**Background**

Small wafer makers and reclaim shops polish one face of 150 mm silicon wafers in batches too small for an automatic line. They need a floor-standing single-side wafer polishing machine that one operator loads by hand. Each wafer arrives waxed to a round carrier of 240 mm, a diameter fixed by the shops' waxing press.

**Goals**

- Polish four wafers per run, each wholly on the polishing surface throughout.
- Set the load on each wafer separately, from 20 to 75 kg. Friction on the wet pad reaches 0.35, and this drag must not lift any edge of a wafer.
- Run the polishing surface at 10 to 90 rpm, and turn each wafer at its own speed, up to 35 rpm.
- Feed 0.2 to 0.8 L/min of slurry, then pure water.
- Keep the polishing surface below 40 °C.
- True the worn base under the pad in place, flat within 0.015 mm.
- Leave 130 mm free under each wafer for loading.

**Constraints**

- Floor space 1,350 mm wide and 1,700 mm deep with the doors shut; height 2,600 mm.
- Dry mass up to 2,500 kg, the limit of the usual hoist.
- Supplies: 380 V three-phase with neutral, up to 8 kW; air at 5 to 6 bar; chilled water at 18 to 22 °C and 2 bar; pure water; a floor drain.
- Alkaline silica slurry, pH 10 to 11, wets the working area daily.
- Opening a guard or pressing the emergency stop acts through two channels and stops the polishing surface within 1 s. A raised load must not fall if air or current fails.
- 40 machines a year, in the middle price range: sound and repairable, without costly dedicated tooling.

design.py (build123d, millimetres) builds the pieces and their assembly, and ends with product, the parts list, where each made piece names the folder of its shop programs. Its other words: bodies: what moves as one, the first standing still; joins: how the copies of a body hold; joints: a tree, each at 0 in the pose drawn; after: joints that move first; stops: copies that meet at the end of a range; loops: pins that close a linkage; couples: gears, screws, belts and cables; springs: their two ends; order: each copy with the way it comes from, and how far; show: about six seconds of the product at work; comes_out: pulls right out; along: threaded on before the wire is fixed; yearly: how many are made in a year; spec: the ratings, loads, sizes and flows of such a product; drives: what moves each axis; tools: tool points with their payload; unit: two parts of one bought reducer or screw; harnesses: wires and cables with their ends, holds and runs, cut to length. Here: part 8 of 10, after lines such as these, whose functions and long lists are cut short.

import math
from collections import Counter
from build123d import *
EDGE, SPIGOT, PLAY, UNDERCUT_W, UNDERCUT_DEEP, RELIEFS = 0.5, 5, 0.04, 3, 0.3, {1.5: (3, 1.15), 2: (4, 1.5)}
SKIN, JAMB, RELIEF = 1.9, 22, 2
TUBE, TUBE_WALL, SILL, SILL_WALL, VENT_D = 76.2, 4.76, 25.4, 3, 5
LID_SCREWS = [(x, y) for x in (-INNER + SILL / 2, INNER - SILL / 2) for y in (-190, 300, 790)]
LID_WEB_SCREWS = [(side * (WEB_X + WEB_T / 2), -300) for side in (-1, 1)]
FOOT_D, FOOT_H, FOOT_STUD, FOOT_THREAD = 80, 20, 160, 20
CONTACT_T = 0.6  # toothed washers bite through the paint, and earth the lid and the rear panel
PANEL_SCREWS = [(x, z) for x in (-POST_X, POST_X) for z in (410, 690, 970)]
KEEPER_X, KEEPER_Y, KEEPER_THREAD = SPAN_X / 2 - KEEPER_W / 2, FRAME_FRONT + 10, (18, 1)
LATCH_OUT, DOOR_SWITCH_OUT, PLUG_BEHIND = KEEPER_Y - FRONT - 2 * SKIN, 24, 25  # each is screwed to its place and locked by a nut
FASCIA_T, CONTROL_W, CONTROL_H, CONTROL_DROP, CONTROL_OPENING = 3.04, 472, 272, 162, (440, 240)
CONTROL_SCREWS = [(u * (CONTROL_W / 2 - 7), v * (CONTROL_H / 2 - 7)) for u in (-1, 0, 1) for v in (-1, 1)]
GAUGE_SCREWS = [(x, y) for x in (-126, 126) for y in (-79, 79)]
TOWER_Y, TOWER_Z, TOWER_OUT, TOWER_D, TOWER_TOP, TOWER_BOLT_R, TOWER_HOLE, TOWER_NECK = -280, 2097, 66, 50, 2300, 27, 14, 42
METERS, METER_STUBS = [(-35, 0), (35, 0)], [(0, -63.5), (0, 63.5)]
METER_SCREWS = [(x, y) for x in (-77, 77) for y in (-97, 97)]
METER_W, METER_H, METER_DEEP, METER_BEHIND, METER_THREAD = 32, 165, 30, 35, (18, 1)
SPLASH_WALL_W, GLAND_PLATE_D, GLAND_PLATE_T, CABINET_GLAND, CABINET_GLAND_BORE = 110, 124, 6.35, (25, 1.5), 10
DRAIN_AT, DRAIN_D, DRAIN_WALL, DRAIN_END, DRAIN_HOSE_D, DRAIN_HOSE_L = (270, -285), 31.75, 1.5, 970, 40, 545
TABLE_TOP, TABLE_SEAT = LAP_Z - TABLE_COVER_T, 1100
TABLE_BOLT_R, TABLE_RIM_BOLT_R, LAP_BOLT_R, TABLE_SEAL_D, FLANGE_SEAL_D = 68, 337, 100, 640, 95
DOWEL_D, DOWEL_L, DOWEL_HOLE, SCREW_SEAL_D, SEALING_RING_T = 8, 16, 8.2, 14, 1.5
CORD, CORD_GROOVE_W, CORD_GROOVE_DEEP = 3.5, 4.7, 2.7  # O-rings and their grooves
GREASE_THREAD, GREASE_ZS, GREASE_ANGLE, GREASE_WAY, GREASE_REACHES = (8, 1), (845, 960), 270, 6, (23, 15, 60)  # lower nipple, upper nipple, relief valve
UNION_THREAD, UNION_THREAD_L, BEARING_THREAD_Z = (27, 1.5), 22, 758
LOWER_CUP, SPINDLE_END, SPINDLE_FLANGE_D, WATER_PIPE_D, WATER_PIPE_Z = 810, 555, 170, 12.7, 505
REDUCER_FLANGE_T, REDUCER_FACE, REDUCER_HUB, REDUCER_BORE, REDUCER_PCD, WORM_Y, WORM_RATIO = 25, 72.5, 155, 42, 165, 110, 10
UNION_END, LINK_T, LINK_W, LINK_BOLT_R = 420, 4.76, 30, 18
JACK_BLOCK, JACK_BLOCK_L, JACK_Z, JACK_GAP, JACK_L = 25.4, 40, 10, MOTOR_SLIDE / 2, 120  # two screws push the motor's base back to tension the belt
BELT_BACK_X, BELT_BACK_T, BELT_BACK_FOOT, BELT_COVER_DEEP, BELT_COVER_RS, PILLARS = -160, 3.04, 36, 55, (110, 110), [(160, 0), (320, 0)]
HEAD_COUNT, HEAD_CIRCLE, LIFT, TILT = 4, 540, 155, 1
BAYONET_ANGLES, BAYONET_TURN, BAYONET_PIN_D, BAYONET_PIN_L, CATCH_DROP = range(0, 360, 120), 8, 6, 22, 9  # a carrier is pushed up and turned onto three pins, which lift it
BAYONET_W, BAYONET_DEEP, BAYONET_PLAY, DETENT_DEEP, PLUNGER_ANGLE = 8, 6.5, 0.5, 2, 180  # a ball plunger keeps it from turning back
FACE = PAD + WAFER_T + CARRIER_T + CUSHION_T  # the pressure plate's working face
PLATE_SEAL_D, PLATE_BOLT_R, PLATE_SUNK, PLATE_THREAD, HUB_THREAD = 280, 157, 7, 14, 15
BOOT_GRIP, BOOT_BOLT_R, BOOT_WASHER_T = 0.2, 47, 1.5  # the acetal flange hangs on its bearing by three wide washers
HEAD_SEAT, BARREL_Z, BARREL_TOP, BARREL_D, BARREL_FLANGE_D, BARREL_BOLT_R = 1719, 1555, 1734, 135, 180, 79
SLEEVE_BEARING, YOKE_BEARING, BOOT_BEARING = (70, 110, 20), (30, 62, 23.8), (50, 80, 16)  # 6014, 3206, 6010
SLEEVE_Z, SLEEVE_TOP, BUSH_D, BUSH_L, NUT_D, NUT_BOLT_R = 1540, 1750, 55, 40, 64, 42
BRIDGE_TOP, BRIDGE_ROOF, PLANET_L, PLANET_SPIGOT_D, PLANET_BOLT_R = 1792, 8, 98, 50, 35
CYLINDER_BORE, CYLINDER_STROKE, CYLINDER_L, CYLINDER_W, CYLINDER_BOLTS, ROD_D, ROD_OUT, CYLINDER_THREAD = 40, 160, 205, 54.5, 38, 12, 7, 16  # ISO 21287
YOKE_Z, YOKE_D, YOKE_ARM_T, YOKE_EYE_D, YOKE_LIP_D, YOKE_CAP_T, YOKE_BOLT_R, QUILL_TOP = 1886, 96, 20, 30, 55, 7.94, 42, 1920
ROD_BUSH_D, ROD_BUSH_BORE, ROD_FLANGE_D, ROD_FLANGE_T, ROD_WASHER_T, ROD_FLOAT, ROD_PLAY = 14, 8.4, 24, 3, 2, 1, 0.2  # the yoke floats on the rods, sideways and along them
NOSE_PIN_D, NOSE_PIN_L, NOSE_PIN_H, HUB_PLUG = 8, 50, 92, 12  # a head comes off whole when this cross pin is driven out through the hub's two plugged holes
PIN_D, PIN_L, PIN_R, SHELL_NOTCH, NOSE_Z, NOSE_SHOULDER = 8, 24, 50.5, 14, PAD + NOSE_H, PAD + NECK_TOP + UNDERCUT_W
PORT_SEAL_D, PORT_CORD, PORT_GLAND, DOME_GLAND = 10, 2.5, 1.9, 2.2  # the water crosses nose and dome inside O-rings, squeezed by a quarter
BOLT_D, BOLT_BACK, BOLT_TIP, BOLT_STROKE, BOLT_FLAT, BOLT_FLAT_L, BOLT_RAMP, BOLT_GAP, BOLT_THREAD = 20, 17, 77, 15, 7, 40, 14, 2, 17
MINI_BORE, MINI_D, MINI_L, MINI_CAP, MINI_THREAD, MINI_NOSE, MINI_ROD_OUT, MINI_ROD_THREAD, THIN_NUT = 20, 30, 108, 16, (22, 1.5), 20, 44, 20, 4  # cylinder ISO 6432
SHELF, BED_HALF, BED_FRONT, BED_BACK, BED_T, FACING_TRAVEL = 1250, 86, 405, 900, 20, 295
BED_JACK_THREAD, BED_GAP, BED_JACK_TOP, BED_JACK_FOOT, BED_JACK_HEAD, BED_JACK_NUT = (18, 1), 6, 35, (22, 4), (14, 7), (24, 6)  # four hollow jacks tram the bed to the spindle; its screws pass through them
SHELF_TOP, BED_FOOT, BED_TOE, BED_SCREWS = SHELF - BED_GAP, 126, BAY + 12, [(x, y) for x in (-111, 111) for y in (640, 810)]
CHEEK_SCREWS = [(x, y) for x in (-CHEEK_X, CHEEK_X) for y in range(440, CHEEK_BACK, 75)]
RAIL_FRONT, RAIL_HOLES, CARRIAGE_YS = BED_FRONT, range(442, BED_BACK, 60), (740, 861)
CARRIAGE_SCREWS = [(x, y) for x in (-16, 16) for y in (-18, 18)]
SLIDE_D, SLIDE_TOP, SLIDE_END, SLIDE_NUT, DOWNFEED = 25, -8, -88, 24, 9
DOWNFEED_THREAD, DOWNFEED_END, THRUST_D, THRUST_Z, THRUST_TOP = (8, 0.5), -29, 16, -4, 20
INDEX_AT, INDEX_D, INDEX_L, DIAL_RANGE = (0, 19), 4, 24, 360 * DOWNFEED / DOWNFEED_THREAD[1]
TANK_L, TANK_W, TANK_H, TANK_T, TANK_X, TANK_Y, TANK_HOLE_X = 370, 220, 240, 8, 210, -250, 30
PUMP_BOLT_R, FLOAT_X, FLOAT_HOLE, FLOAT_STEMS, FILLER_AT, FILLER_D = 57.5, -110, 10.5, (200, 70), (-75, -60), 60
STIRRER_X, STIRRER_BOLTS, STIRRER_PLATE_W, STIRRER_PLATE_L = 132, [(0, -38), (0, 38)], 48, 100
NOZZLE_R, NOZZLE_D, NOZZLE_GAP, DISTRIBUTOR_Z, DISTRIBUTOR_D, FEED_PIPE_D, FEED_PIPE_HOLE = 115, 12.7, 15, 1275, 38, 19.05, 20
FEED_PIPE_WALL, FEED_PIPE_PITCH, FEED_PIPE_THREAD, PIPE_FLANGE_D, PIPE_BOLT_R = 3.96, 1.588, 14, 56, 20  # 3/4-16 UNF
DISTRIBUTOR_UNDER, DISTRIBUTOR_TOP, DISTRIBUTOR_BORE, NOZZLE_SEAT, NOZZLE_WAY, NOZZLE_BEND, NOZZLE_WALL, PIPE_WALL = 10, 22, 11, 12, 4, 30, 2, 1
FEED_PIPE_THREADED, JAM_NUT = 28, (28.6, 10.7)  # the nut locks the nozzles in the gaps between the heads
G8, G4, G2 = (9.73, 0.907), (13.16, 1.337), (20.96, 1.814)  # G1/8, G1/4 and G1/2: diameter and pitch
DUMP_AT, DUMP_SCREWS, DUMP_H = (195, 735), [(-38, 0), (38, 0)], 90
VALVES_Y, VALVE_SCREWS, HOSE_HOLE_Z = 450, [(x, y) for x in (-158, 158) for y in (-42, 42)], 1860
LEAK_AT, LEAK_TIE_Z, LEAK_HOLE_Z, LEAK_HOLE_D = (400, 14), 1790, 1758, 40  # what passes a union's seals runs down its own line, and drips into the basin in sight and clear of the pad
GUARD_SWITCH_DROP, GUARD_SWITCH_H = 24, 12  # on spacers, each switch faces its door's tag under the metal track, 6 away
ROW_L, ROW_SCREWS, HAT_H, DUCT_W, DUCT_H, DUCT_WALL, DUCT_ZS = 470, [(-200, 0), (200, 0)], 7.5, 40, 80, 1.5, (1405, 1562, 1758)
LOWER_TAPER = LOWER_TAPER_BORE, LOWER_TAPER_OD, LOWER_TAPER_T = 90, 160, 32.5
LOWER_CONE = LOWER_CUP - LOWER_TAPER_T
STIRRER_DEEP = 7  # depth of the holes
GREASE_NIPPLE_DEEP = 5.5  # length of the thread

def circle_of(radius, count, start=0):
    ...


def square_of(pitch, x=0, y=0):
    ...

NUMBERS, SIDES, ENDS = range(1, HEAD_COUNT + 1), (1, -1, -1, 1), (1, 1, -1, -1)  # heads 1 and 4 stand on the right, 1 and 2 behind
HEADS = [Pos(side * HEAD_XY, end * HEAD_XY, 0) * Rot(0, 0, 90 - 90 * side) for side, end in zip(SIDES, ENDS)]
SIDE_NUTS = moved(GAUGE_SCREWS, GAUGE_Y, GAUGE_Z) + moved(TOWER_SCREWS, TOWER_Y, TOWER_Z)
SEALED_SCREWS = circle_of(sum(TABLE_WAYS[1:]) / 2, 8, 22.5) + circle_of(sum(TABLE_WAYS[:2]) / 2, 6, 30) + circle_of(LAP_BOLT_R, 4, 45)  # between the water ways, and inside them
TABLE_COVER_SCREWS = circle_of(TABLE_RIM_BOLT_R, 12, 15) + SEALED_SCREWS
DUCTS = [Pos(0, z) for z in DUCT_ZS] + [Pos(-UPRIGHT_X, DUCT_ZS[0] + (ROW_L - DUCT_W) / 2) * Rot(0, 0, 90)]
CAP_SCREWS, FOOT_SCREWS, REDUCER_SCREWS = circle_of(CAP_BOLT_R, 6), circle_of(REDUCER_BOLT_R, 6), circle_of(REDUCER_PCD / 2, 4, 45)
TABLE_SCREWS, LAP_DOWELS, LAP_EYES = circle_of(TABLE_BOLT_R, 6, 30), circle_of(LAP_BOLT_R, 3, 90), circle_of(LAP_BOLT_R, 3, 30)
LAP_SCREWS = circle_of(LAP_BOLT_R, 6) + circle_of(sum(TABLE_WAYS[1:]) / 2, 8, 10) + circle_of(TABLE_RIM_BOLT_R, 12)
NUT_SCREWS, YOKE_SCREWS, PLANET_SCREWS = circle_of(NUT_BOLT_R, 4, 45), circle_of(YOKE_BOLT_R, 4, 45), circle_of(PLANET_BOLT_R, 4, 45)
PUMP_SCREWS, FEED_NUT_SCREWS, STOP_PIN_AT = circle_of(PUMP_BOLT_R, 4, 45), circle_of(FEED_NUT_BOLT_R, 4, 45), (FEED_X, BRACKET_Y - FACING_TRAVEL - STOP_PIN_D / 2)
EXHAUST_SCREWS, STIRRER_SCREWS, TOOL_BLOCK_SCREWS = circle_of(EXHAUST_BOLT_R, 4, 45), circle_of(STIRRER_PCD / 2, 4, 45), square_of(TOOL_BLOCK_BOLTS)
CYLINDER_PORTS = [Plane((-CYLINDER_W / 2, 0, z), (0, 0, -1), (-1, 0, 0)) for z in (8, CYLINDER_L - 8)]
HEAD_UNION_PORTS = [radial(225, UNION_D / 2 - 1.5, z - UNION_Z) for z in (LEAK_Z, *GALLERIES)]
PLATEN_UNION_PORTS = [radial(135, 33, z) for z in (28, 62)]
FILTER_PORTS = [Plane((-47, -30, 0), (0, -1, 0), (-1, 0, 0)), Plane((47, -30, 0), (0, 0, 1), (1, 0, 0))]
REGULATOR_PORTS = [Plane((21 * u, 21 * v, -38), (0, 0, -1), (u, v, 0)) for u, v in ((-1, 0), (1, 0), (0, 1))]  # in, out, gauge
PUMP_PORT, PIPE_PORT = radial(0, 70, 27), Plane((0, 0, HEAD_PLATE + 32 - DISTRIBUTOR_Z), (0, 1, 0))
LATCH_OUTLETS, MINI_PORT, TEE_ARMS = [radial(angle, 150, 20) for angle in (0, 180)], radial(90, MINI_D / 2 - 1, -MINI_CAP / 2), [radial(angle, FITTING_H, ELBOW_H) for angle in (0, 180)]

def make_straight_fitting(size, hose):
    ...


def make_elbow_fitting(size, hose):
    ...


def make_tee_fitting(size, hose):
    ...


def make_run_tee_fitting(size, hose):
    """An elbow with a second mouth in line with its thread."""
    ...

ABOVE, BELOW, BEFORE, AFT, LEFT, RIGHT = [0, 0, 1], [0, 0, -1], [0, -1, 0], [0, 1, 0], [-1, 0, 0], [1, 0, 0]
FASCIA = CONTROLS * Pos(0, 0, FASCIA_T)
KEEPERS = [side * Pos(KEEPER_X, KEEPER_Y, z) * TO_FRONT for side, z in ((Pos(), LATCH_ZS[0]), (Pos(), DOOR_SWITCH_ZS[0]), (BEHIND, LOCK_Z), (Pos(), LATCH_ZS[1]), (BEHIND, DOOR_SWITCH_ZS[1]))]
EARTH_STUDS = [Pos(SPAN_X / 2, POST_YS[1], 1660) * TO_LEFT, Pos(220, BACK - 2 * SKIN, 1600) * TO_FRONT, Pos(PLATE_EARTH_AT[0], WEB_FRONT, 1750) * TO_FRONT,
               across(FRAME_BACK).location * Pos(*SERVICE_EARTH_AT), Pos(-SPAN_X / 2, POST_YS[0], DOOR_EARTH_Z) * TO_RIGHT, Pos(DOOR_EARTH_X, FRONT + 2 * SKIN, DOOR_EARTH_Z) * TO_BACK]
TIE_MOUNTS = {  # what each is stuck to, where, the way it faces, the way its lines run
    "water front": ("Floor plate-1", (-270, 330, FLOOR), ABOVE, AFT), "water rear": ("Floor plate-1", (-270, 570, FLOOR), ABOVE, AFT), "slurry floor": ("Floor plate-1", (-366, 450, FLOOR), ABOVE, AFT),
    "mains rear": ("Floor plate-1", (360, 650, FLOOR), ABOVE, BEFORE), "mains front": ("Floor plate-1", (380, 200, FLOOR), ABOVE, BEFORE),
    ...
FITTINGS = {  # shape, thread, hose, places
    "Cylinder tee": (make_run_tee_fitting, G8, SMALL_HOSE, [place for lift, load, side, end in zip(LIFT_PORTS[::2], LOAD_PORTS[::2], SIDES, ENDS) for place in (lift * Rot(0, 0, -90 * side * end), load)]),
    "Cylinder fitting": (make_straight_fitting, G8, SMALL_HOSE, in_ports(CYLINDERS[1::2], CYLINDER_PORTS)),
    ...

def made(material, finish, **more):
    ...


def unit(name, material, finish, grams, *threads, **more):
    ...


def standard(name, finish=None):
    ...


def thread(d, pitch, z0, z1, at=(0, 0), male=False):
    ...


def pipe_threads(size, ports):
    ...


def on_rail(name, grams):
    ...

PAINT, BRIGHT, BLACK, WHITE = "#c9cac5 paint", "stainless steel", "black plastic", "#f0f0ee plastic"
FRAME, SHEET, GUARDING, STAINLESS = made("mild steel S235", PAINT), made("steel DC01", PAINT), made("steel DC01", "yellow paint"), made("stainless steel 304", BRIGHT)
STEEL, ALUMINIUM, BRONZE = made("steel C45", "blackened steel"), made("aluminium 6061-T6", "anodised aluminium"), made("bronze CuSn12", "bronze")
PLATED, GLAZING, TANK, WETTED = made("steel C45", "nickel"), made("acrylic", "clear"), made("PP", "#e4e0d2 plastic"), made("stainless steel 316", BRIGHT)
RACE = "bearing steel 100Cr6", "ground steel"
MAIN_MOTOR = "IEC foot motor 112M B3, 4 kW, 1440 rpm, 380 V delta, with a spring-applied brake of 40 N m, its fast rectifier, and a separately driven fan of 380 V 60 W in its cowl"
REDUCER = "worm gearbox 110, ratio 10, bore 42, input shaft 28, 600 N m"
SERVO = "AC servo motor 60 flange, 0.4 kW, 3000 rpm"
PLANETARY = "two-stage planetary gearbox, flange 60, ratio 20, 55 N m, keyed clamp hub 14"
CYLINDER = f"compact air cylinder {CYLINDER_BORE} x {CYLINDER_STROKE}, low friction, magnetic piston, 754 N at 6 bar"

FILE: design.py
MINI_CYLINDER = f"round air cylinder ISO 6432, {MINI_BORE} x {BOLT_STROKE}, single-acting, pushed out by its spring with 20 N, pulls 138 N at 6 bar"
DOG_SCREW = unit("dog point set screw M6 x 12, stainless, with locking patch", "stainless steel 304", BRIGHT, 2, thread(6, 1, 0, -9, male=True))
CONTACT_WASHER = unit(f"toothed washer DIN 6798 A, 5.3 x 10 x {CONTACT_T}", "stainless steel 304", BRIGHT, 0.3)
STEPPER = "stepper motor NEMA 23, 24 V 1.2 N m, with ball screw 12 x 4"
RAIL = f"profile rail 20, {BED_BACK - RAIL_FRONT} long, with two preloaded carriages"
UNION = "two-passage rotary union for water, G1/2, 10 bar"
SCREEN = "touch panel 12 inch, 24 V 12 W, with clamp frame"
BUTTON = "industrial push button 22 mm, momentary, raised, 1 NO + 1 NC"
EMERGENCY = "emergency stop button 22 mm, 40 mm head, twist release, 2 NC"
GAUGE = "panel pressure gauge 50, 0 to 10 bar, push-on 6, with rear clamp"
REGULATOR = "panel air regulator G1/8, 0.5 to 8 bar"
LAMP = f"folding signal tower {TOWER_D}, three colours, LED 24 V 3 W"
SWITCH = "rotary isolator 3-pole 32 A 400 V, round dial 130, in an IP65 case with two glands"
GEAR_MOTOR = "planetary gear motor 36 mm, 24 V, 200 rpm, 0.9 N m, with M12 socket"
METER_RANGES = {"Slurry": "low-flow contact 24 V on an M8 socket, 0.1 to 1", "Water": "1 to 8"}
HINGE = "weld-on hinge 14 x 80"
QUARTER_TURN = "quarter-turn lock, square key 8, grip 42"
DUCT_NAMES = "Lower duct", "Middle duct", "Upper duct", "Upright duct"
PIPE_NAMES = {G8: "G1/8", G4: "G1/4", G2: "G1/2"}
FITTING_NAMES = {make_straight_fitting: "straight", make_elbow_fitting: "elbow", make_tee_fitting: "tee", make_run_tee_fitting: "run tee"}
UPPER_BEARING, LOWER_BEARING = "taper roller bearing 30220, 100 x 180 x 37", "taper roller bearing 30218, 90 x 160 x 32.5"
THRUST_BEARING = "double-row angular contact bearing 3206 2RS, 30 x 62 x 23.8"
SHAFT_UNION = "through-bore rotary union 40 for water, two passages and a leak port G1/8, ball bearings, PTFE seals, clamp collar, 10 bar, 200 rpm"

PIECES = {  # name: copies, what it is
    "Floor plate": (1, FRAME), "Foot block": (4, {**FRAME, "threads": [thread(FOOT_THREAD, 2.5, 0, SILL)]}), "Front post": (2, FRAME), "Rear post": (2, FRAME), "Column post": (2, FRAME),
    "Cross tube": (6, FRAME), "Side tube": (4, FRAME), "Sill": (2, FRAME), "Deck": (1, FRAME), "Deck rib": (2, FRAME), "Cross rib": (2, FRAME),
    "Web": (2, FRAME), "Head plate": (1, FRAME), "Beam tie": (2, FRAME), "Shelf": (1, FRAME), "Shelf rib": (2, FRAME), "Eaves rail": (2, FRAME),
    "Levelling foot": (4, unit("levelling foot M20 x 125, base 80, 2000 kg", "mild steel", "blackened steel", 1050, thread(FOOT_THREAD, 2.5, FOOT_H + 10, FOOT_STUD, male=True))),
    "Foot nut": (4, standard("ISO4035 M20", "blackened steel")),

    "Right skin": (1, SHEET), "Left skin": (1, SHEET), "Hood cheek": (2, SHEET),
    "Bay panel": (1, SHEET), "Console": (1, SHEET), "Console cheek": (2, SHEET), "Lid": (1, SHEET),
    "Front door": (1, SHEET), "Cabinet door": (1, SHEET), "Rear panel": (1, SHEET), "Service panel": (1, SHEET),
    "Lid screw": (8, standard("ISO7380 M5x10", BRIGHT)), "Rear panel screw": (10, standard("ISO7380 M5x10", BRIGHT)),
    "Contact washer": (14, CONTACT_WASHER),
    "Door stiffener": (5, SHEET), "Clinch nut": (len(SIDE_NUTS + METER_SCREWS + CONTROL_SCREWS), standard("CLINCH M4")),
    "Hinge pin half": (4, unit(HINGE, "mild steel S235", "black paint", 62)), "Hinge cap half": (4, unit(HINGE, "mild steel S235", "black paint", 42)),
    "Front seal strip": (2, made("foam", "black rubber")), "Cabinet seal strip": (2, made("foam", "black rubber")), "Cross seal strip": (4, made("foam", "black rubber")),

    "Control plate": (1, made("aluminium 5052-H32", "anodised aluminium")), "Fascia screw": (len(CONTROL_SCREWS + GAUGE_SCREWS + METER_SCREWS), standard("ISO7380 M4x8", BRIGHT)),
    "Touch panel": (1, unit(SCREEN, "PC-ABS", BLACK, 1530)), "Touch glass": (1, unit(SCREEN, "glass", "#26272a plastic", 170)), "Screen clamp": (1, unit(SCREEN, "PA6", BLACK, 110)),
    "Button barrel": (2, unit(BUTTON, "pa66", "chrome", 12, thread(22, 1.5, -1, -14, male=True))), "Button nut": (2, unit(BUTTON, "pa66", "grey plastic", 3, thread(22, 1.5, -2, -7))),
    "Button contacts": (2, unit(BUTTON, "pa66", "grey plastic", 30)),
    "Start button": (1, unit(BUTTON, "pc", "#14603e plastic", 2.5)), "Stop button": (1, unit(BUTTON, "pc", "#8a1420 plastic", 2.5)),
    "Emergency stop body": (1, unit(EMERGENCY, "pa6", "chrome", 14, thread(22, 1.5, -13, -0.5, male=True))), "Emergency stop head": (1, unit(EMERGENCY, "pa6", "#d0283a plastic", 14)),
    "Emergency stop nut": (1, unit(EMERGENCY, "pa6", "grey plastic", 4, thread(22, 1.5, -8, -2))), "Emergency stop contacts": (1, unit(EMERGENCY, "pa6", "grey plastic", 28)),
    "Gauge plate": (1, made("aluminium 5052-H32", "anodised aluminium")),
    "Pressure gauge": (2, unit(GAUGE, "mild steel", "white paint", 110)), "Gauge pointer": (2, unit(GAUGE, "aluminium", "black paint", 0.5)),
    "Air regulator": (2, unit(REGULATOR, "aluminium", "aluminium", 170, thread(28, 1, -FASCIA_T, 8, male=True), *pipe_threads(G8, REGULATOR_PORTS))),
    "Regulator knob": (2, unit(REGULATOR, "acetal", BLACK, 10)),
    "Regulator nut": (2, unit("panel nut M28 x 1", "aluminium", "aluminium", 6, thread(28, 1, 0, 6))),
    "Meter plate": (1, made("aluminium 5052-H32", "anodised aluminium")),
    **{f"{name} {part}": (1, unit(f"panel rotameter with needle valve, {flow} L/min, push-on 10", *entry)) for name, flow in METER_RANGES.items() for part, *entry in (
        ("meter", "acrylic", "clear", 190, *(thread(*METER_THREAD, 0, -14, at, male=True) for at in METER_STUBS)), ("meter knob", "PP", BLACK, 8))},
    "Meter nut": (4, unit("panel nut M18 x 1 in PP", "PP", WHITE, 2, thread(*METER_THREAD, 0, 5))),
    "Tower foot": (1, unit(LAMP, "ABS", WHITE, 90)), "Tower body": (1, unit(LAMP, "ABS", WHITE, 110)), "Tower lens": (1, unit(LAMP, "PC", "#dfe0e2 plastic", 70)),
    "Tower screw": (4, standard("ISO7380 M4x12", BRIGHT)),
    "Isolator dial": (1, unit(SWITCH, "PC", "#d8541c plastic", 60, thread(22, 1.5, 0, -16, male=True))), "Isolator handle": (1, unit(SWITCH, "PC", "#f5982e plastic", 45)),
    "Isolator switch": (1, unit(SWITCH, "PA6", "grey plastic", 520, thread(22, 1.5, -SKIN, -18))),

    "Basin dish": (1, STAINLESS), "Basin wall": (1, made("stainless steel 304", PAINT)), "Basin collar": (1, STAINLESS), "Basin flange": (1, STAINLESS),
    "Basin hoop": (1, STAINLESS), "Basin spacer": (6, STAINLESS), "Drain spigot": (1, STAINLESS), "Basin screw": (6, standard("ISO4762 M8x55", BRIGHT)),
    "Basin fall": (1, STAINLESS), "Drain sieve": (1, STAINLESS), "Overflow pipe": (1, STAINLESS), "Exhaust pipe": (1, STAINLESS), "Exhaust sieve": (1, STAINLESS), "Exhaust flange": (1, STAINLESS),
    "Exhaust gasket": (1, made("rubber EPDM", "black rubber")), "Exhaust screw": (4, standard("ISO4762 M5x16", BRIGHT)),
    "Guard track": (1, made("aluminium 6061-T6", PAINT)), "Upper track": (1, made("aluminium 6061-T6", PAINT)), "Guard roof": (1, made("aluminium 5052-H32", PAINT)),
    "Rim screw": (12, standard("ISO10642 M5x25", BRIGHT)), "Track screw": (12, standard("ISO10642 M5x25", BRIGHT)), "Roof screw": (8, standard("ISO7380 M6x16", BRIGHT)),
    "Guard pane": (2, GLAZING), "Guard door": (2, GLAZING), "Door grip": (2, GLAZING),  # acrylic bears the alkaline slurry

    "Spindle housing": (1, made("cast iron GJL-300", "dark grey paint")), "Housing screw": (8, standard("ISO4762 M12x40")),
    "Grease nipple": (2, unit("grease nipple M8x1, DIN 71412 A, straight", "zinc steel", "zinc steel", 4.4, thread(*GREASE_THREAD, -5.5, 0, male=True))),
    "Grease relief": (1, unit("grease relief plug M8x1, opens at 0.2 bar", "zinc steel", "zinc steel", 6, thread(*GREASE_THREAD, -GREASE_NIPPLE_DEEP, 0, male=True))), "Grease baffle": (1, STAINLESS),
    "Main spindle": (1, made("alloy steel 42CrMo4", "nickel", threads=[
        thread(LOWER_TAPER_BORE, 2, BEARING_THREAD_Z - TABLE_SEAT, LOWER_CONE - TABLE_SEAT, male=True),
        thread(*UNION_THREAD, SPINDLE_END - TABLE_SEAT, SPINDLE_END + UNION_THREAD_L - TABLE_SEAT)])),
    "Upper bearing cup": (1, unit(UPPER_BEARING, *RACE, 1204)), "Upper bearing cone": (1, unit(UPPER_BEARING, *RACE, 2446)),
    "Lower bearing cup": (1, unit(LOWER_BEARING, *RACE, 825)), "Lower bearing cone": (1, unit(LOWER_BEARING, *RACE, 1675)),
    "Spindle lock nut": (1, unit("self-locking shaft nut M90 x 2", "steel C45", "blackened steel", 560, thread(90, 2, 0, 16))),
    "Seal cap": (1, STEEL), "Seal cap screw": (6, standard("ISO4762 M8x35")),
    "Upper lip seal": (1, unit("rotary shaft seal 120 x 150 x 12, type A", "rubber NBR", "black rubber", 95)),
    "Lower lip seal": (1, unit("rotary shaft seal 80 x 100 x 10, type A", "rubber NBR", "black rubber", 42)),
    "Reducer flange": (1, STEEL), "Reducer flange screw": (6, standard("ISO4762 M10x40")), "Reducer screw": (4, standard("ISO4762 M10x25")),
    "Worm reducer": (1, unit(REDUCER, "aluminium", "blue paint", 21000, *(thread(10, 1.5, side * REDUCER_FACE, side * (REDUCER_FACE - 15), at) for side in (-1, 1) for at in REDUCER_SCREWS))),
    "Worm wheel": (1, unit(REDUCER, "cast iron and bronze", "bronze", 8600)), "Worm shaft": (1, unit(REDUCER, "case-hardening steel", "steel", 3600)),
    "Spindle key": (1, unit("parallel key DIN 6885 A 12 x 8 x 100", "steel C45", "steel", 73)),
    "Worm pulley": (1, unit("V-pulley SPA 180 x 2 with taper clamp bush, bore 28", "cast iron", "blackened steel", 4300)),
    "Motor pulley": (1, unit("V-pulley SPA 125 x 2 with taper clamp bush, bore 28", "cast iron", "blackened steel", 2300)),
    "Wedge belt": (1, unit("banded wedge belt 2 SPA 1400", "rubber CR", "black rubber", 420)),
    "Main motor": (1, unit(MAIN_MOTOR, "aluminium", "grey paint", 25700)), "Main motor cowl": (1, unit(MAIN_MOTOR, "mild steel", "black paint", 3000)),

    "Main motor shaft": (1, unit(MAIN_MOTOR, "steel C45", "steel", 8300, thread(10, 1.5, 60, 40))),
    "Motor base": (1, made("mild steel S235", "zinc steel")), "Motor bolt": (4, standard("ISO4017 M10x25")),
    "Motor washer": (4, unit("ribbed lock washer 10.5 x 16 x 1", "steel C45", "zinc steel", 0.9)),
    "Motor base washer": (4, standard("ISO7089 M12")), "Motor base bolt": (4, standard("ISO4017 M12x30")),
    "Jack block": (2, FRAME), "Jack screw": (2, unit(f"socket cap screw M12 x {JACK_L}, threaded to the head, with locking patch", "steel C45", "zinc steel", 108, thread(12, 1.75, 0, -JACK_L, male=True))),
    "Belt guard back": (1, GUARDING), "Belt guard band": (1, GUARDING), "Belt guard face": (1, GUARDING), "Belt guard bolt": (3, standard("ISO4762 M8x16")), "Belt guard screw": (4, standard("ISO7380 M6x12")),
    "Belt guard pillar": (2, unit(f"hexagon standoff M6 x {BELT_COVER_DEEP}, tapped through, 10 across flats", "mild steel", "zinc steel", 26, thread(6, 1, 0, BELT_COVER_DEEP))),
    "Platen union": (1, unit(UNION, "brass", "brass", 2400, *(thread(6, 1, 0, 12, at) for at in circle_of(LINK_BOLT_R, 2)), *pipe_threads(G2, PLATEN_UNION_PORTS))),
    "Platen union rotor": (1, unit(UNION, "stainless steel 304", BRIGHT, 300, thread(27, 1.5, 0, 18, male=True))),
    "Union link": (1, STAINLESS), "Union link screw": (2, standard("ISO4762 M6x12")), "Union stay": (1, standard("ROD M10x190")), "Stay nut": (3, standard("ISO4032 M10")),
    "Water pipe": (1, STAINLESS), "Pipe collar": (1, STAINLESS), "Table": (1, made("cast iron GJL-300", "nickel")), "Table screw": (6, standard("ISO4762 M12x50", BRIGHT)),
    "Table sealing ring": (6, unit("sealing ring DIN 7603 A 12 x 18 x 1.5", "copper", "copper", 2)),
    "Flange seal": (1, standard(f"ORING {FLANGE_SEAL_D}x{CORD}")), "Table seal": (1, standard(f"ORING {TABLE_SEAL_D}x{CORD}")), "Cover seal": (len(SEALED_SCREWS), standard(f"ORING {SCREW_SEAL_D}x{CORD}")),
    "Table cover": (1, STAINLESS), "Table cover screw": (len(TABLE_COVER_SCREWS), standard("ISO10642 M8x25", BRIGHT)),
    "Lap plug": (len(LAP_SCREWS), made("cast iron GJL-300", "cast iron")), "Lap centre": (1, TANK),
    "Lap plate": (1, made("cast iron GJL-300", "dark grey paint")), "Lap screw": (len(LAP_SCREWS), standard("ISO10642 M6x16", BRIGHT)), "Lap dowel": (len(LAP_DOWELS), standard(f"ISO2338 {DOWEL_D}x{DOWEL_L}", BRIGHT)),
    "Polishing pad": (1, made("rubber PU", "#4a4843 plastic")), "Slinger": (1, STAINLESS), "Slinger screw": (6, standard("ISO7380 M5x10", BRIGHT)),

    "Wafer": (4, unit("silicon wafer 150", "crystal silicon", "#6d727c plastic", 27)),  # the work, waxed to its carrier
    "Carrier": (4, made("ceramic Al2O3", "#efe9da plastic")), "Pressure plate": (4, STAINLESS),
    "Bayonet pin": (12, standard(f"ISO2338 {BAYONET_PIN_D}x{BAYONET_PIN_L}", BRIGHT)),
    "Cushion ring": (4, made("silicone", "grey rubber")),  # alumina-filled sheet of 3 W/m K
    "Ball plunger": (4, unit("ball plunger M8 x 16, stainless, 18 to 31 N, with locking patch", "stainless steel 303", BRIGHT, 4, thread(8, 1.25, 0, 16, male=True))),
    "Plate seal": (4, standard(f"ORING {PLATE_SEAL_D}x{CORD}")), "Water cover": (4, STAINLESS), "Plate screw": (32, standard("ISO4762 M6x20", BRIGHT)),
    "Dome seal": (8, standard(f"ORING {PORT_SEAL_D}x{PORT_CORD}")), "Nose seal": (8, standard(f"ORING {PORT_SEAL_D}x{PORT_CORD}")),
    "Gimbal shell": (4, made("stainless steel 304", "#33363a paint")), "Nose pin": (4, standard(f"ISO2338 {NOSE_PIN_D}x{NOSE_PIN_L}", BRIGHT)), "Hub plug": (8, standard(f"ISO4026 M{HUB_PLUG}x{HUB_PLUG}", BRIGHT)),
    "Hub": (4, STAINLESS), "Hub screw": (16, standard("ISO4762 M12x20", BRIGHT)),
    "Drive pin": (8, standard(f"ISO2338 {PIN_D}x{PIN_L}", BRIGHT)), "Drive ring": (4, BRONZE),
    "Head spindle": (4, made("stainless steel 17-4PH", "ground steel", threads=[thread(YOKE_BEARING[0], 1.5, QUILL_TOP - NOSE_Z, YOKE_Z + YOKE_BEARING[2] - NOSE_Z, male=True)])),
    "Bellows flange": (4, made("acetal (POM)", BLACK)), "Bellows": (4, made("rubber EPDM", "black rubber")),
    "Bellows bearing outer": (4, standard("BEARING 6010 2RS")), "Bellows bearing inner": (4, standard("BEARING 6010 2RS")),
    "Bellows bearing washer": (12, unit(f"wide washer 5.3 x 20 x {BOOT_WASHER_T}", "stainless steel 304", BRIGHT, 3.5)), "Bellows bearing screw": (12, standard("ISO7380 M5x12", BRIGHT)),
    "Bellows ring": (4, made("aluminium 5052-H32", "black paint")), "Bellows screw": (24, standard("ISO7380 M4x10", BRIGHT)),
    "Band clamp": (4, unit("worm-drive hose clip 130 to 150 x 9", "stainless steel 304", "blackened steel", 25, flexible=True)),
    "Head housing": (4, made("cast iron GJL-300", "dark grey paint")), "Head housing screw": (24, standard("ISO4762 M8x35")),
    "Sleeve bearing outer": (8, standard("BEARING 6014 2RS")), "Sleeve bearing inner": (8, standard("BEARING 6014 2RS")),
    "Drive sleeve": (4, {**STEEL, "threads": [thread(SLEEVE_BEARING[0], 2, 0, BARREL_Z - SLEEVE_Z, male=True)]}),
    "Sleeve lock nut": (4, unit("self-locking shaft nut M70 x 2", "steel C45", "blackened steel", 240, thread(70, 2, 0, 12))),
    "Guide bush": (8, unit("wrapped bush 50 x 55 x 40, bronze with PTFE", "bronze", "bronze", 130)),
    "Head pulley": (4, unit("toothed plate pulley HTD 5M, 90 teeth, bore 64", "aluminium", "aluminium", 960)),
    "Spline nut": (4, BRONZE), "Spline nut screw": (16, standard("ISO4762 M6x45")),
    "Toothed belt": (4, unit("toothed belt HTD 600-5M-25", "rubber CR", "black rubber", 58)),
    "Servo pulley": (4, unit("toothed pulley HTD 5M, 30 teeth, keyed clamp hub 16", "aluminium", "aluminium", 110)),
    "Motor bridge": (4, ALUMINIUM), "Bridge washer": (16, standard("ISO7089 M6")), "Bridge screw": (16, standard("ISO4762 M6x80")),
    "Planetary gearbox": (4, unit(PLANETARY, "steel", "black paint", 1268, *(thread(5, 0.8, -PLANET_L, 12 - PLANET_L, at) for at in PLANET_SCREWS))),
    "Planetary output": (4, unit(PLANETARY, "steel", "steel", 110)), "Planetary input": (4, unit(PLANETARY, "steel", "steel", 92)), "Gearbox screw": (16, standard("ISO4762 M5x12")),
    "Servo motor": (4, unit(SERVO, "aluminium", "black paint", 1131)), "Servo shaft": (4, unit(SERVO, "steel C45", "steel", 169, thread(5, 0.8, 30, 20))), "Servo screw": (16, standard("ISO4762 M5x16")),
    "Lift cylinder": (8, unit(CYLINDER, "aluminium", "anodised aluminium", 850, *(thread(6, 1, 0, CYLINDER_THREAD, at) for at in square_of(CYLINDER_BOLTS)), *pipe_threads(G8, CYLINDER_PORTS))),
    "Lift rod": (8, unit(CYLINDER, "chromed steel C45", "chrome", 210, thread(8, 1.25, 0, -CYLINDER_THREAD))), "Cylinder screw": (32, standard("ISO4762 M6x30", BRIGHT)),
    "Yoke": (4, ALUMINIUM), "Yoke cap": (4, made("mild steel S235", "zinc steel")), "Yoke cap screw": (16, standard("ISO4762 M5x20")),
    "Rod bush": (8, STEEL), "Rod washer": (8, unit(f"wide washer 8.4 x {ROD_FLANGE_D} x {ROD_WASHER_T}", "mild steel", "zinc steel", 6)), "Rod screw": (8, standard("ISO4762 M8x40")),
    "Yoke bearing outer": (4, unit(THRUST_BEARING, *RACE, 200)), "Yoke bearing inner": (4, unit(THRUST_BEARING, *RACE, 95)),
    "Yoke lock nut": (4, unit("self-locking shaft nut M30 x 1.5", "steel C45", "blackened steel", 43, thread(YOKE_BEARING[0], 1.5, 0, 7))),
    "Head union": (4, unit(SHAFT_UNION, "stainless steel 304", BRIGHT, 850, *pipe_threads(G8, HEAD_UNION_PORTS))), "Head union rotor": (4, unit(SHAFT_UNION, "stainless steel 304", BRIGHT, 440)),
    "Union seal": (12, unit(SHAFT_UNION, "rubber NBR", "black rubber", 2)),  # it comes with these O-rings
    "Latch guide": (4, BRONZE), "Latch bolt": (4, made("stainless steel 17-4PH", "ground steel")), "Latch screw": (16, standard("ISO4762 M6x25")), "Latch guide screw": (4, DOG_SCREW),
    "Latch cylinder": (4, unit(MINI_CYLINDER, "aluminium and stainless steel", "aluminium", 130, thread(*MINI_THREAD, 0, MINI_NOSE, male=True), *pipe_threads(G8, [MINI_PORT]))),
    "Latch rod": (4, unit(MINI_CYLINDER, "stainless steel 303", BRIGHT, 55, thread(8, 1.25, MINI_ROD_OUT + BOLT_STROKE - MINI_ROD_THREAD, MINI_ROD_OUT + BOLT_STROKE, male=True))),
    "Latch rod nut": (4, standard("ISO4035 M8")),

    "Facing bed": (1, PLATED), "Bed screw": (len(BED_SCREWS), standard("ISO4762 M8x55")),
    "Bed jack": (len(BED_SCREWS), unit("hollow levelling screw M18 x 1 for a bolt M8, with ball-seated foot", "alloy steel 42CrMo4", "zinc steel", 60,
                                       thread(*BED_JACK_THREAD, BED_JACK_FOOT[1] - BED_GAP, BED_JACK_TOP - BED_JACK_HEAD[1], male=True))),
    "Bed jack nut": (len(BED_SCREWS), unit("thin steel lock nut M18 x 1", "steel C45", "zinc steel", 11, thread(*BED_JACK_THREAD, 0, BED_JACK_NUT[1]))), "Facing cheek": (2, PLATED), "Facing cheek screw": (len(CHEEK_SCREWS), standard("ISO4762 M6x25", BRIGHT)),
    "Facing rail": (1, unit(RAIL, *RACE, 1100)), "Rail screw": (len(RAIL_HOLES), standard("ISO4762 M5x20")),
    "Facing carriage": (2, unit(RAIL, *RACE, 300, *(thread(5, 0.8, 30, 24, at) for at in CARRIAGE_SCREWS))),
    "Facing ram": (1, PLATED), "Ram screw": (8, standard("ISO4762 M5x30")), "Nut bracket": (1, ALUMINIUM), "Nut bracket screw": (2, standard("ISO4762 M6x60")),
    "Feed motor": (1, unit(STEPPER, "steel", "black paint", 1000)), "Feed screw": (1, unit(STEPPER, *RACE, 540)), "Feed nut": (1, unit(STEPPER, *RACE, 140)),
    "Feed nut screw": (4, standard("ISO4762 M4x20")), "Feed motor screw": (4, standard("ISO4762 M5x16")),
    "Facing motor wall": (1, ALUMINIUM), "Motor wall screw": (2, standard("ISO4762 M6x20")),
    "Facing front wall": (1, STAINLESS), "Front wall screw": (4, standard("ISO4762 M6x25", BRIGHT)),
    "Feed bush": (1, unit("sintered bush 8 x 12 x 12", "sintered bronze", "bronze", 5)), "Facing stop pin": (1, standard("ISO2338 10x40")),
    "Facing shroud": (1, STAINLESS), "Shroud screw": (4, standard("ISO7380 M4x8", BRIGHT)),
    "Facing tool": (1, unit("facing tool, round shank 10, CBN tip", "tungsten carbide", "steel", 38)), "Tool screw": (1, standard("ISO4026 M6x8", BRIGHT)),
    "Tool block": (1, PLATED), "Tool block screw": (4, standard("ISO4762 M5x35", BRIGHT)),
    "Tool slide": (1, made("stainless steel 17-4PH", "ground steel", threads=[thread(*DOWNFEED_THREAD, SLIDE_TOP, SLIDE_TOP - SLIDE_NUT)])),
    "Guide screw": (1, DOG_SCREW),
    "Tool clamp screw": (1, unit("knurled thumb screw M6 x 12, low, head 24 x 5, stainless", "stainless steel 303", BRIGHT, 20, thread(6, 1, 0, -12, male=True))),
    "Downfeed screw": (1, {**BRONZE, "threads": [thread(*DOWNFEED_THREAD, DOWNFEED_END, THRUST_Z - UNDERCUT_W, male=True)]}), "Downfeed dial": (1, STAINLESS),
    "Dial washer": (1, standard("DIN137 M10", BRIGHT)), "Dial screw": (1, standard("ISO4026 M4x10", BRIGHT)), "Index pin": (1, standard(f"ISO2338 {INDEX_D}x{INDEX_L}", BRIGHT)),

    "Slurry pipe": (1, {**WETTED, "threads": [thread(FEED_PIPE_D, FEED_PIPE_PITCH, 0, FEED_PIPE_THREADED, male=True)]}), "Slurry pipe flange": (1, WETTED), "Slurry pipe screw": (3, standard("ISO4762 M5x16")),
    "Distributor": (1, {**WETTED, "threads": [thread(FEED_PIPE_D, FEED_PIPE_PITCH, DISTRIBUTOR_TOP, DISTRIBUTOR_TOP - FEED_PIPE_THREAD)]}), "Nozzle": (4, WETTED),
    "Distributor nut": (1, unit("jam nut 3/4-16 UNF", "stainless steel 316", BRIGHT, 36, thread(FEED_PIPE_D, FEED_PIPE_PITCH, 0, JAM_NUT[1]))),
    "Lid cleat": (4, TANK), "Tank trough": (1, TANK), "Waste trough": (1, TANK), "Tank end": (4, TANK), "Tank lid": (1, TANK), "Waste lid": (1, TANK), "Filler cap": (1, TANK), "Drip tray": (1, TANK),
    "Stirrer plate": (1, WETTED), "Stirrer rod": (1, WETTED), "Stirrer paddle": (1, WETTED), "Stirrer set screw": (1, standard("ISO4026 M4x5", BRIGHT)),
    "Stirrer motor": (1, unit(GEAR_MOTOR, "steel and zinc", "zinc steel", 367, *(thread(3, 0.5, 0, -STIRRER_DEEP, at) for at in STIRRER_SCREWS))),
    "Stirrer motor shaft": (1, unit(GEAR_MOTOR, "steel C45", "steel", 11)), "Stirrer motor screw": (4, standard("ISO4762 M3x8", BRIGHT)), "Stirrer bolt": (2, standard("ISO4762 M6x20", BRIGHT)),
    **{f"{name} level switch": (1, unit(f"float switch in PP, reed contact 24 V 0.5 A, M10, M8 socket, stem {stem}", "PP", WHITE, 14 + stem // 20, thread(10, 1.5, -TANK_T, 9, male=True))) for name, stem in zip(("Low", "High"), FLOAT_STEMS)},
    "Float nut": (2, unit("hexagon nut M10 in PP", "PP", WHITE, 1, thread(10, 1.5, 0, 6))),
    "Slurry pump": (1, unit("immersion pump in PP, 25 L/min, 0.5 bar, 220 deep, 90 W, 380 V, M12 power socket", "PP", "grey paint", 3800, *pipe_threads(G2, [PUMP_PORT]))),
    "Pump screw": (4, standard("ISO4762 M6x30", BRIGHT)), "Tank lid washer": (6, unit("stainless washer 6.4 x 18 x 1.6", "stainless steel 304", BRIGHT, 3)), "Tank lid nut": (6, standard("ISO4032 M6", BRIGHT)),
    "Drain hose": (1, unit(f"EPDM hose 32 x 40, {DRAIN_HOSE_L} long", "rubber EPDM", "black rubber", 330)),
    "Tank outlet": (1, TANK), "Waste outlet": (1, STAINLESS), "Waste hose": (1, unit("EPDM suction hose 32 x 40 with wire helix, 1020 long", "rubber EPDM", "black rubber", 640)),
    "Drain clip": (4, unit("worm-drive hose clip 32 to 50 x 9", "stainless steel 304", BRIGHT, 11, flexible=True)), "Ram wiper": (1, made("felt", "grey felt")),

    "Door keeper": (len(KEEPERS), FRAME), "Keeper nut": (4, unit("lock nut M18 x 1", "brass", "nickel", 8, thread(*KEEPER_THREAD, 0, 4))),
    "Door latch": (2, unit("magnetic touch latch M18 x 1, 60 N", "zinc", "zinc steel", 60, thread(*KEEPER_THREAD, LATCH_OUT, -PLUG_BEHIND, male=True))),
    "Door switch": (2, unit("coded safety switch M18 x 1, 24 V, two channels", "brass", "nickel", 60, thread(*KEEPER_THREAD, DOOR_SWITCH_OUT, -PLUG_BEHIND, male=True))),
    "Lock housing": (1, unit(QUARTER_TURN, "zinc", "chrome", 50, thread(22, 1.5, 0, -28, male=True))), "Lock cam": (1, unit(QUARTER_TURN, "zinc", "zinc steel", 68)),
    "Lock nut": (1, unit(QUARTER_TURN, "mild steel", "zinc steel", 10, thread(22, 1.5, 0, 5))),
    "Switch tag": (4, unit("coded tag for a safety switch, self-adhesive", "PBT", "light grey plastic", 3)),
    "Guard switch": (2, unit("coded safety switch, flat, 24 V, two channels, 20 mm", "PBT", "light grey plastic", 20)), "Guard switch screw": (4, standard("ISO10642 M4x40", BRIGHT)),
    "Guard switch spacer": (4, unit(f"round spacer 4.3 x 10 x {GUARD_SWITCH_DROP}", "stainless steel 303", BRIGHT, 12)),
    "Guard gland": (1, unit("nylon gland M20 x 1.5 with a clamp insert for two cables", "PA6", "grey plastic", 12, thread(20, 1.5, 0, -10, male=True))),
    "Home switch": (1, unit("inductive switch, flat, 4 mm, PNP 24 V", "PBT", BLACK, 18)), "Home switch screw": (2, standard("ISO10642 M4x16", BRIGHT)),
    "Reed switch": (4, unit("reed switch for a cylinder's slot, 24 V, with clamp screw", "PA6", BLACK, 1)),

    "Port block": (2, made("brass C360", "brass")), "Port block screw": (4, standard("ISO7380 M5x10", BRIGHT)),
    "Bulkhead union": (2, unit("push-on bulkhead union for tube 10, M20 x 1", "PP", "grey plastic", 12, thread(20, 1, 0, -14, male=True))),
    "Bulkhead nut": (2, unit("bulkhead nut M20 x 1", "brass", "nickel", 7, thread(20, 1, 0, 5))),
    "Mains inlet": (1, unit("recessed mains inlet IEC 60309, 3P + N + E, 32 A 400 V", "PA6", "#c0281e plastic", 290)),
    "Inlet screw": (4, standard("ISO7380 M5x16", BRIGHT)), "Inlet nut": (4, standard("ISO4032 M5", BRIGHT)),
    "Air filter": (1, unit("air filter-regulator with shut-off and mist separator, G1/4, 800 L/min", "aluminium", "grey paint", 400, *pipe_threads(G4, FILTER_PORTS))),
    "Air filter screw": (2, standard("ISO7380 M5x12", BRIGHT)), "Air filter nut": (2, standard("ISO4032 M5")),
    "Valve terminal": (1, unit("valve terminal 24 V 30 W: four 5/3 solenoid valves with pilot checks and throttles, four proportional valves 0 to 4 bar with reverse-flow checks, one 3/2 solenoid valve, four M8 inputs", "aluminium", "anodised aluminium", 4200)),
    "Valve screw": (6, standard("ISO4762 M6x20")),
    "Rinse valve": (1, unit("3/2 solenoid diaphragm valve in PP and EPDM, push-on 10, 24 V 8 W", "PP", "grey plastic", 420)), "Rinse valve screw": (2, standard("ISO4762 M6x20", BRIGHT)),
    "Flow switch": (1, unit("flow switch in PP for water, reed contact 24 V 0.5 A, closed over 2 L/min, push-on 10", "PP", "grey plastic", 90)), "Flow switch screw": (2, standard("ISO4762 M6x16", BRIGHT)),
    "Edge trim": (3, unit("rubber U-section for plate 16, cut to 314", "rubber EPDM", "black rubber", 28)),
    "Leak grommet": (2, unit(f"rubber grommet for a hole of {LEAK_HOLE_D} in plate 16", "rubber EPDM", "black rubber", 11)),
    "Splash wall": (1, SHEET), "Gland plate": (1, FRAME), "Tank stop": (1, TANK), "Waste inlet": (1, TANK),
    "Cabinet gland": (1, unit("nylon gland M25 x 1.5, IP68, with a sealing insert for five cables", "PA6", "grey plastic", 20, thread(*CABINET_GLAND, 0, -10, male=True))),
    "Leak sensor": (2, unit("optical leak sensor in its holder, IP67, PNP 24 V", "PVC", BLACK, 12)),
    "Dump valve": (1, unit("two-channel safety exhaust valve 3/2 with spool monitoring, soft start and silencer, push-on 10, 24 V 3 W", "aluminium", "anodised aluminium", 1100)),
    "Cable spine": (1, made("mild steel S235", "zinc steel")), "Spine screw": (4, standard("ISO4762 M6x16")),
    "Water manifold": (1, made("acetal (POM)", BLACK)), "Manifold screw": (2, standard("ISO10642 M6x25")),
    **{name: (len(places), unit(f"{FITTING_NAMES[shape]} push-on connector in PP, {PIPE_NAMES[size]} for tube {hose}", "PP", "light grey plastic",
                                round(size[0] / 3), thread(*size, 0, -6, male=True))) for name, (shape, size, hose, places) in FITTINGS.items()},

    "Cabinet floor": (1, SHEET), "Cabinet bar": (2, FRAME), "Mounting plate": (1, made("steel DC01", "zinc steel")), "Mounting plate screw": (4, standard("ISO7380 M6x12")),
    "Top hat rail": (2, unit(f"top-hat rail 35 x {HAT_H}, {ROW_L} long", "mild steel", "zinc steel", 180)), "Top hat screw": (4, standard("ISO7380 M4x6")),
    **{name: (1, unit(f"slotted wiring duct {DUCT_W} x {DUCT_H}, {ROW_L} long, cut as the {name.lower()}", "PVC", "grey plastic", 100)) for name in DUCT_NAMES}, "Duct screw": (8, standard("ISO7380 M4x6")),
    "Duct lid": (len(DUCTS), unit(f"snap-on lid for wiring duct {DUCT_W}, {ROW_L} long", "PVC", "grey plastic", 45)),
    "Mains terminals": (1, on_rail("terminal block, five ways, 6 mm2 41 A", 60)), "Potential block": (4, on_rail("distribution terminal block, twelve ways bridged, 32 A", 60)),  # earth, neutral, 24 V, 0 V
    "Main breaker": (1, on_rail("circuit breaker 3-pole C20 400 V", 330)), "Control breaker": (1, on_rail("circuit breaker 1-pole C6 230 V", 110)),
    "Contactor": (3, on_rail("contactor 3-pole 25 A, coil 24 V DC", 400)), "Drive breaker": (2, on_rail("circuit breaker 3-pole C13 400 V", 330)),
    "Pump breaker": (1, on_rail("motor protection breaker 0.25 to 0.4 A 400 V", 260)), "Power supply": (1, on_rail("power supply 230 V to 24 V 10 A 240 W, with four fused outputs", 750)),
    "Safety relay": (1, on_rail("safety relay 24 V, five two-channel inputs", 320)), "Controller": (1, on_rail("PLC with two bus ports, 14 in, 10 out, 24 V 12 W", 520)),
    "Extension module": (1, on_rail("PLC module, 16 out of 2 A in two groups with their own supplies, 24 V", 260)), "Analogue module": (1, on_rail("PLC analogue module, 4 in, 4 out, 24 V", 300)),
    "Inverter": (1, unit("frequency inverter 4 kW, 380 V, 9.5 A, with motor overload protection", "aluminium and pc-abs", "dark grey plastic", 2300)),
    "Servo drive": (4, unit("servo drive 0.4 kW, 230 V, 2.8 A, with field bus", "aluminium and pc-abs", "dark grey plastic", 1000)),
    "Stepper drive": (1, unit("stepper drive 24 V 3 A", "aluminium and pc-abs", BLACK, 280)), "Drive screw": (14, standard("ISO4762 M4x8")),
    "Cabinet fan": (1, unit("filter fan 24 V 5 W, 55 m3/h, cut-out 124, held by a spring clip at each side", "ABS", "light grey plastic", 600)),
    "Cabinet outlet": (1, unit("outlet filter, cut-out 124, held by a spring clip at each side", "ABS", "light grey plastic", 250)),
    "Earth stud": (len(EARTH_STUDS), unit("weld-on earth stud M6", "mild steel S235", "copper", 13, thread(6, 1, 4, 18, male=True))), "Earth nut": (len(EARTH_STUDS) + 1, standard("ISO4032 M6")),
    "Plate earth stud": (1, unit("weld-on earth stud M6 in aluminium", "aluminium 5052-H32", "aluminium", 4.5, thread(6, 1, 4, 18, male=True))),
    "Tie mount": (len(TIE_MOUNTS), unit("self-adhesive mount for a cable tie, 28 x 28", "PA6", BLACK, 2)),
}


def every(*names):
    return [f"{name}-{k + 1}" for name in names for k in range(PIECES[name][0])]


def of_head(n, *names):
    """The copies of these pieces that belong to head n."""
    shares = {name: PIECES[name][0] // HEAD_COUNT for name in names}
    return [copy for name, share in shares.items() for copy in every(name)[(n - 1) * share:n * share]]


def head_point(n, z, x=0, y=0):
    return list((HEADS[n - 1] * Pos(x, y, z)).position)


def joined(how, *pairs):
    """Each pair is a copy or a piece, and the copy or piece that it is joined to; copies are dealt out in even runs."""
    found = [[every(name) if name in PIECES else [name] for name in pair] for pair in pairs]
    return [[copy, hosts[k * len(hosts) // len(copies)], how] for copies, hosts in found for k, copy in enumerate(copies)]


def dealt(name, *patterns):
    """The copies of a piece, shared out among these patterns of holes."""
    copies = iter(every(name))
    return [[next(copies) for _ in pattern] for pattern in patterns]


RIGHT_CLINCH, LEFT_CLINCH, CONSOLE_CLINCH = dealt("Clinch nut", SIDE_NUTS, METER_SCREWS, CONTROL_SCREWS)
CONTROL_FIXINGS, GAUGE_FIXINGS, METER_FIXINGS = dealt("Fascia screw", CONTROL_SCREWS, GAUGE_SCREWS, METER_SCREWS)
LID_WASHERS, PANEL_WASHERS = dealt("Contact washer", LID_SCREWS + LID_WEB_SCREWS, PANEL_SCREWS)
TERMINAL_FIXINGS, DUMP_FIXINGS = dealt("Valve screw", VALVE_SCREWS, DUMP_SCREWS)
(PUMP_WASHERS, STIRRER_WASHERS), (PUMP_NUTS, STIRRER_NUTS) = (dealt(f"Tank lid {part}", PUMP_SCREWS, STIRRER_BOLTS) for part in ("washer", "nut"))
OUTWARD, INWARD = list(Plane(FASCIA).z_dir), list(-Plane(FASCIA).z_dir)


def put(what, way=None, travel=None, **more):
    copies = [copy for name in ([what] if isinstance(what, str) else what) for copy in (every(name) if name in PIECES else [name])]
    return {"put": copies, **({"from": way, "travel": travel} if way else {}), **more}


def group(name, *order):
    return {"group": name, "steps": list(order)}


def all_round(copies, start, travel, lift=0):
    """Steps for copies on a circle about z that come in along their radii, and then go down by lift."""
    return [put(copy, path=[[0, 0, lift]] * bool(lift) + [[x, y, 0]]) for copy, (x, y) in zip(copies, circle_of(travel, len(copies), start))]


def fitted(name, copies=None):
    """Steps for fittings, each along its own port."""
    return [put(copy, list(Plane(place).z_dir), 15) for copy, place in zip(every(name), FITTINGS[name][3]) if not copies or copy in copies]


def mounts_on(*hosts):
    """Steps for the tie mounts on these copies or pieces."""
    return [put(copy, face, 20) for copy, (host, _, face, _) in zip(every("Tie mount"), TIE_MOUNTS.values()) if host.startswith(hosts)]


def head_groups(n):
    turn, inward = 90 - 90 * SIDES[n - 1], [-SIDES[n - 1], 0, 0]
    own = lambda *names: of_head(n, *names)
    sleeve_bearings = [list(pair) for pair in zip(own("Sleeve bearing outer"), own("Sleeve bearing inner"))]
    return [
        group(f"hub {n}", put(own("Hub")), put(own("Drive pin"), BELOW, 30)),
        group(f"pressure head {n}", put(own("Pressure plate")), *all_round(own("Bayonet pin"), turn, 120), put(own("Plate seal"), ABOVE, 20), put(own("Water cover"), ABOVE, 30), put(own("Plate screw"), BELOW, 50),
              put(own("Dome seal"), ABOVE, 20), put(own("Drive ring"), ABOVE, 20), put(own("Gimbal shell"), ABOVE, 30), put(own("Nose seal"), ABOVE, 50), put(f"@hub {n}", ABOVE, 70), put(own("Hub screw"), ABOVE, 100),
              put(own("Cushion ring"), BELOW, 30), put(own("Carrier"), BELOW, 30, turn={"at": head_point(n, FACE), "axis": ABOVE, "angle": BAYONET_TURN}),
              *all_round(own("Ball plunger"), turn + PLUNGER_ANGLE, 120), put(own("Wafer"), BELOW, 10)),
        group(f"boot {n}", put(own("Bellows flange")), put(own("Bellows bearing outer", "Bellows bearing inner"), ABOVE, 30), put(own("Bellows bearing washer"), ABOVE, 20),
              put(own("Bellows bearing screw"), ABOVE, 30), put(own("Bellows"), ABOVE, 30), put(own("Bellows ring"), ABOVE, 380), put(own("Bellows screw"), BELOW, 20)),
        group(f"sleeve {n}", put(own("Head housing")), put(sleeve_bearings[1], ABOVE, 30), put(own("Drive sleeve"), ABOVE, 210), put(sleeve_bearings[0], BELOW, 50),
              put(own("Sleeve lock nut"), BELOW, 30), put(own("Guide bush")[0], BELOW, 50), put(own("Guide bush")[1], ABOVE, 60)),
        group(f"head drive {n}", put(own("Motor bridge")), put(own("Planetary gearbox", "Planetary output", "Planetary input"), ABOVE, 50),
              *all_round(own("Gearbox screw"), turn + 45, 80, 14), put(own("Servo pulley"), BELOW, 70), put(own("Servo motor", "Servo shaft"), ABOVE, 40),
              *all_round(own("Servo screw"), turn + 45, 80, 18)),
        group(f"union {n}", put(own("Head union", "Head union rotor", "Union seal")), *fitted("Head water fitting", own("Head water fitting"))),
        group(f"yoke {n}", put(own("Yoke")), put(own("Yoke bearing outer", "Yoke bearing inner"), BELOW, 40), put(own("Yoke cap"), BELOW, 20), put(own("Yoke cap screw"), BELOW, 30)),
        group(f"latch {n}", put(own("Latch cylinder", "Latch rod")), put(own("Latch rod nut"), inward, 30), put(own("Latch bolt"), inward, 30), put(own("Latch guide"), inward, 120),
              put(own("Latch guide screw"), ABOVE, 40)),
    ]


def all_heads(name):
    return [f"@{name} {n}" for n in NUMBERS]


FRAME_ORDER = [
    put("Deck"), put(["Cross tube-3", "Cross tube-4"], BELOW, 100), put(["Side tube-3", "Side tube-4"], BELOW, 100), put("Deck rib", BELOW, 220), put("Cross rib", BELOW, 220),
    put(["Front post", "Rear post"], BELOW, 220), put("Foot block", BELOW, 30), put("Floor plate", BELOW, 100),
    put(["Cross tube-1", "Cross tube-2"], BELOW, 90), put(["Side tube-1", "Side tube-2"], BELOW, 90),
    put("Sill-1", BEFORE, 40), put("Sill-2", AFT, 40), put("Web", ABOVE, 50), put("Shelf rib", AFT, 340), put("Shelf", AFT, 340), put("Bay panel", BEFORE, 1100), put("Head plate", BEFORE, 1100),
    put("Beam tie", ABOVE, 430), put("Column post", ABOVE, 1130), put("Splash wall", LEFT, 200), put(["Cross tube-5", "Cross tube-6"], AFT, 120),
    put(["Cabinet floor", "Cabinet bar", "Door keeper-3", "Door keeper-5"], AFT, 320), put(["Door keeper-1", "Door keeper-2", "Door keeper-4"], BEFORE, 100), put("Jack block", path=[[0, 0, 10], [0, -700, 0]]),
    put("Gland plate", AFT, 260), put("Earth stud-1", AFT, 160), put("Earth nut-1", path=[[-20, 0, 0], [0, 160, 0]]),
    *mounts_on("Floor plate", "Deck rib", "Cross rib", "Web", "Cabinet floor", "Shelf", "Beam tie", "Head plate", "Front post", "Rear post", "Column post"),
    put(["Earth stud-3", "Earth stud-5"], BEFORE, 140), put("Earth nut-3", BEFORE, 140), put("Earth nut-5", path=[[20, 0, 0], [0, -160, 0]]),
    group("right skin", put("Right skin"), put(RIGHT_CLINCH, path=[[-10, 0, 0], [0, 0, 340]])), group("console", put("Console"), put(CONSOLE_CLINCH, INWARD, 80)),
    group("left skin", put("Left skin"), put(LEFT_CLINCH, RIGHT, 250)),
    put("@right skin", RIGHT, 250), put("@left skin", LEFT, 250), put("Eaves rail", ABOVE, 40), put("Hood cheek", BEFORE, 150), put("Console cheek", BEFORE, 80), put("@console", BEFORE, 90),
    put(every("Hinge pin half")[:2], path=[[20, 0, 0], [0, -140, 0]]), put(every("Hinge pin half")[2:], path=[[-20, 0, 0], [0, 30, 0]]),
]
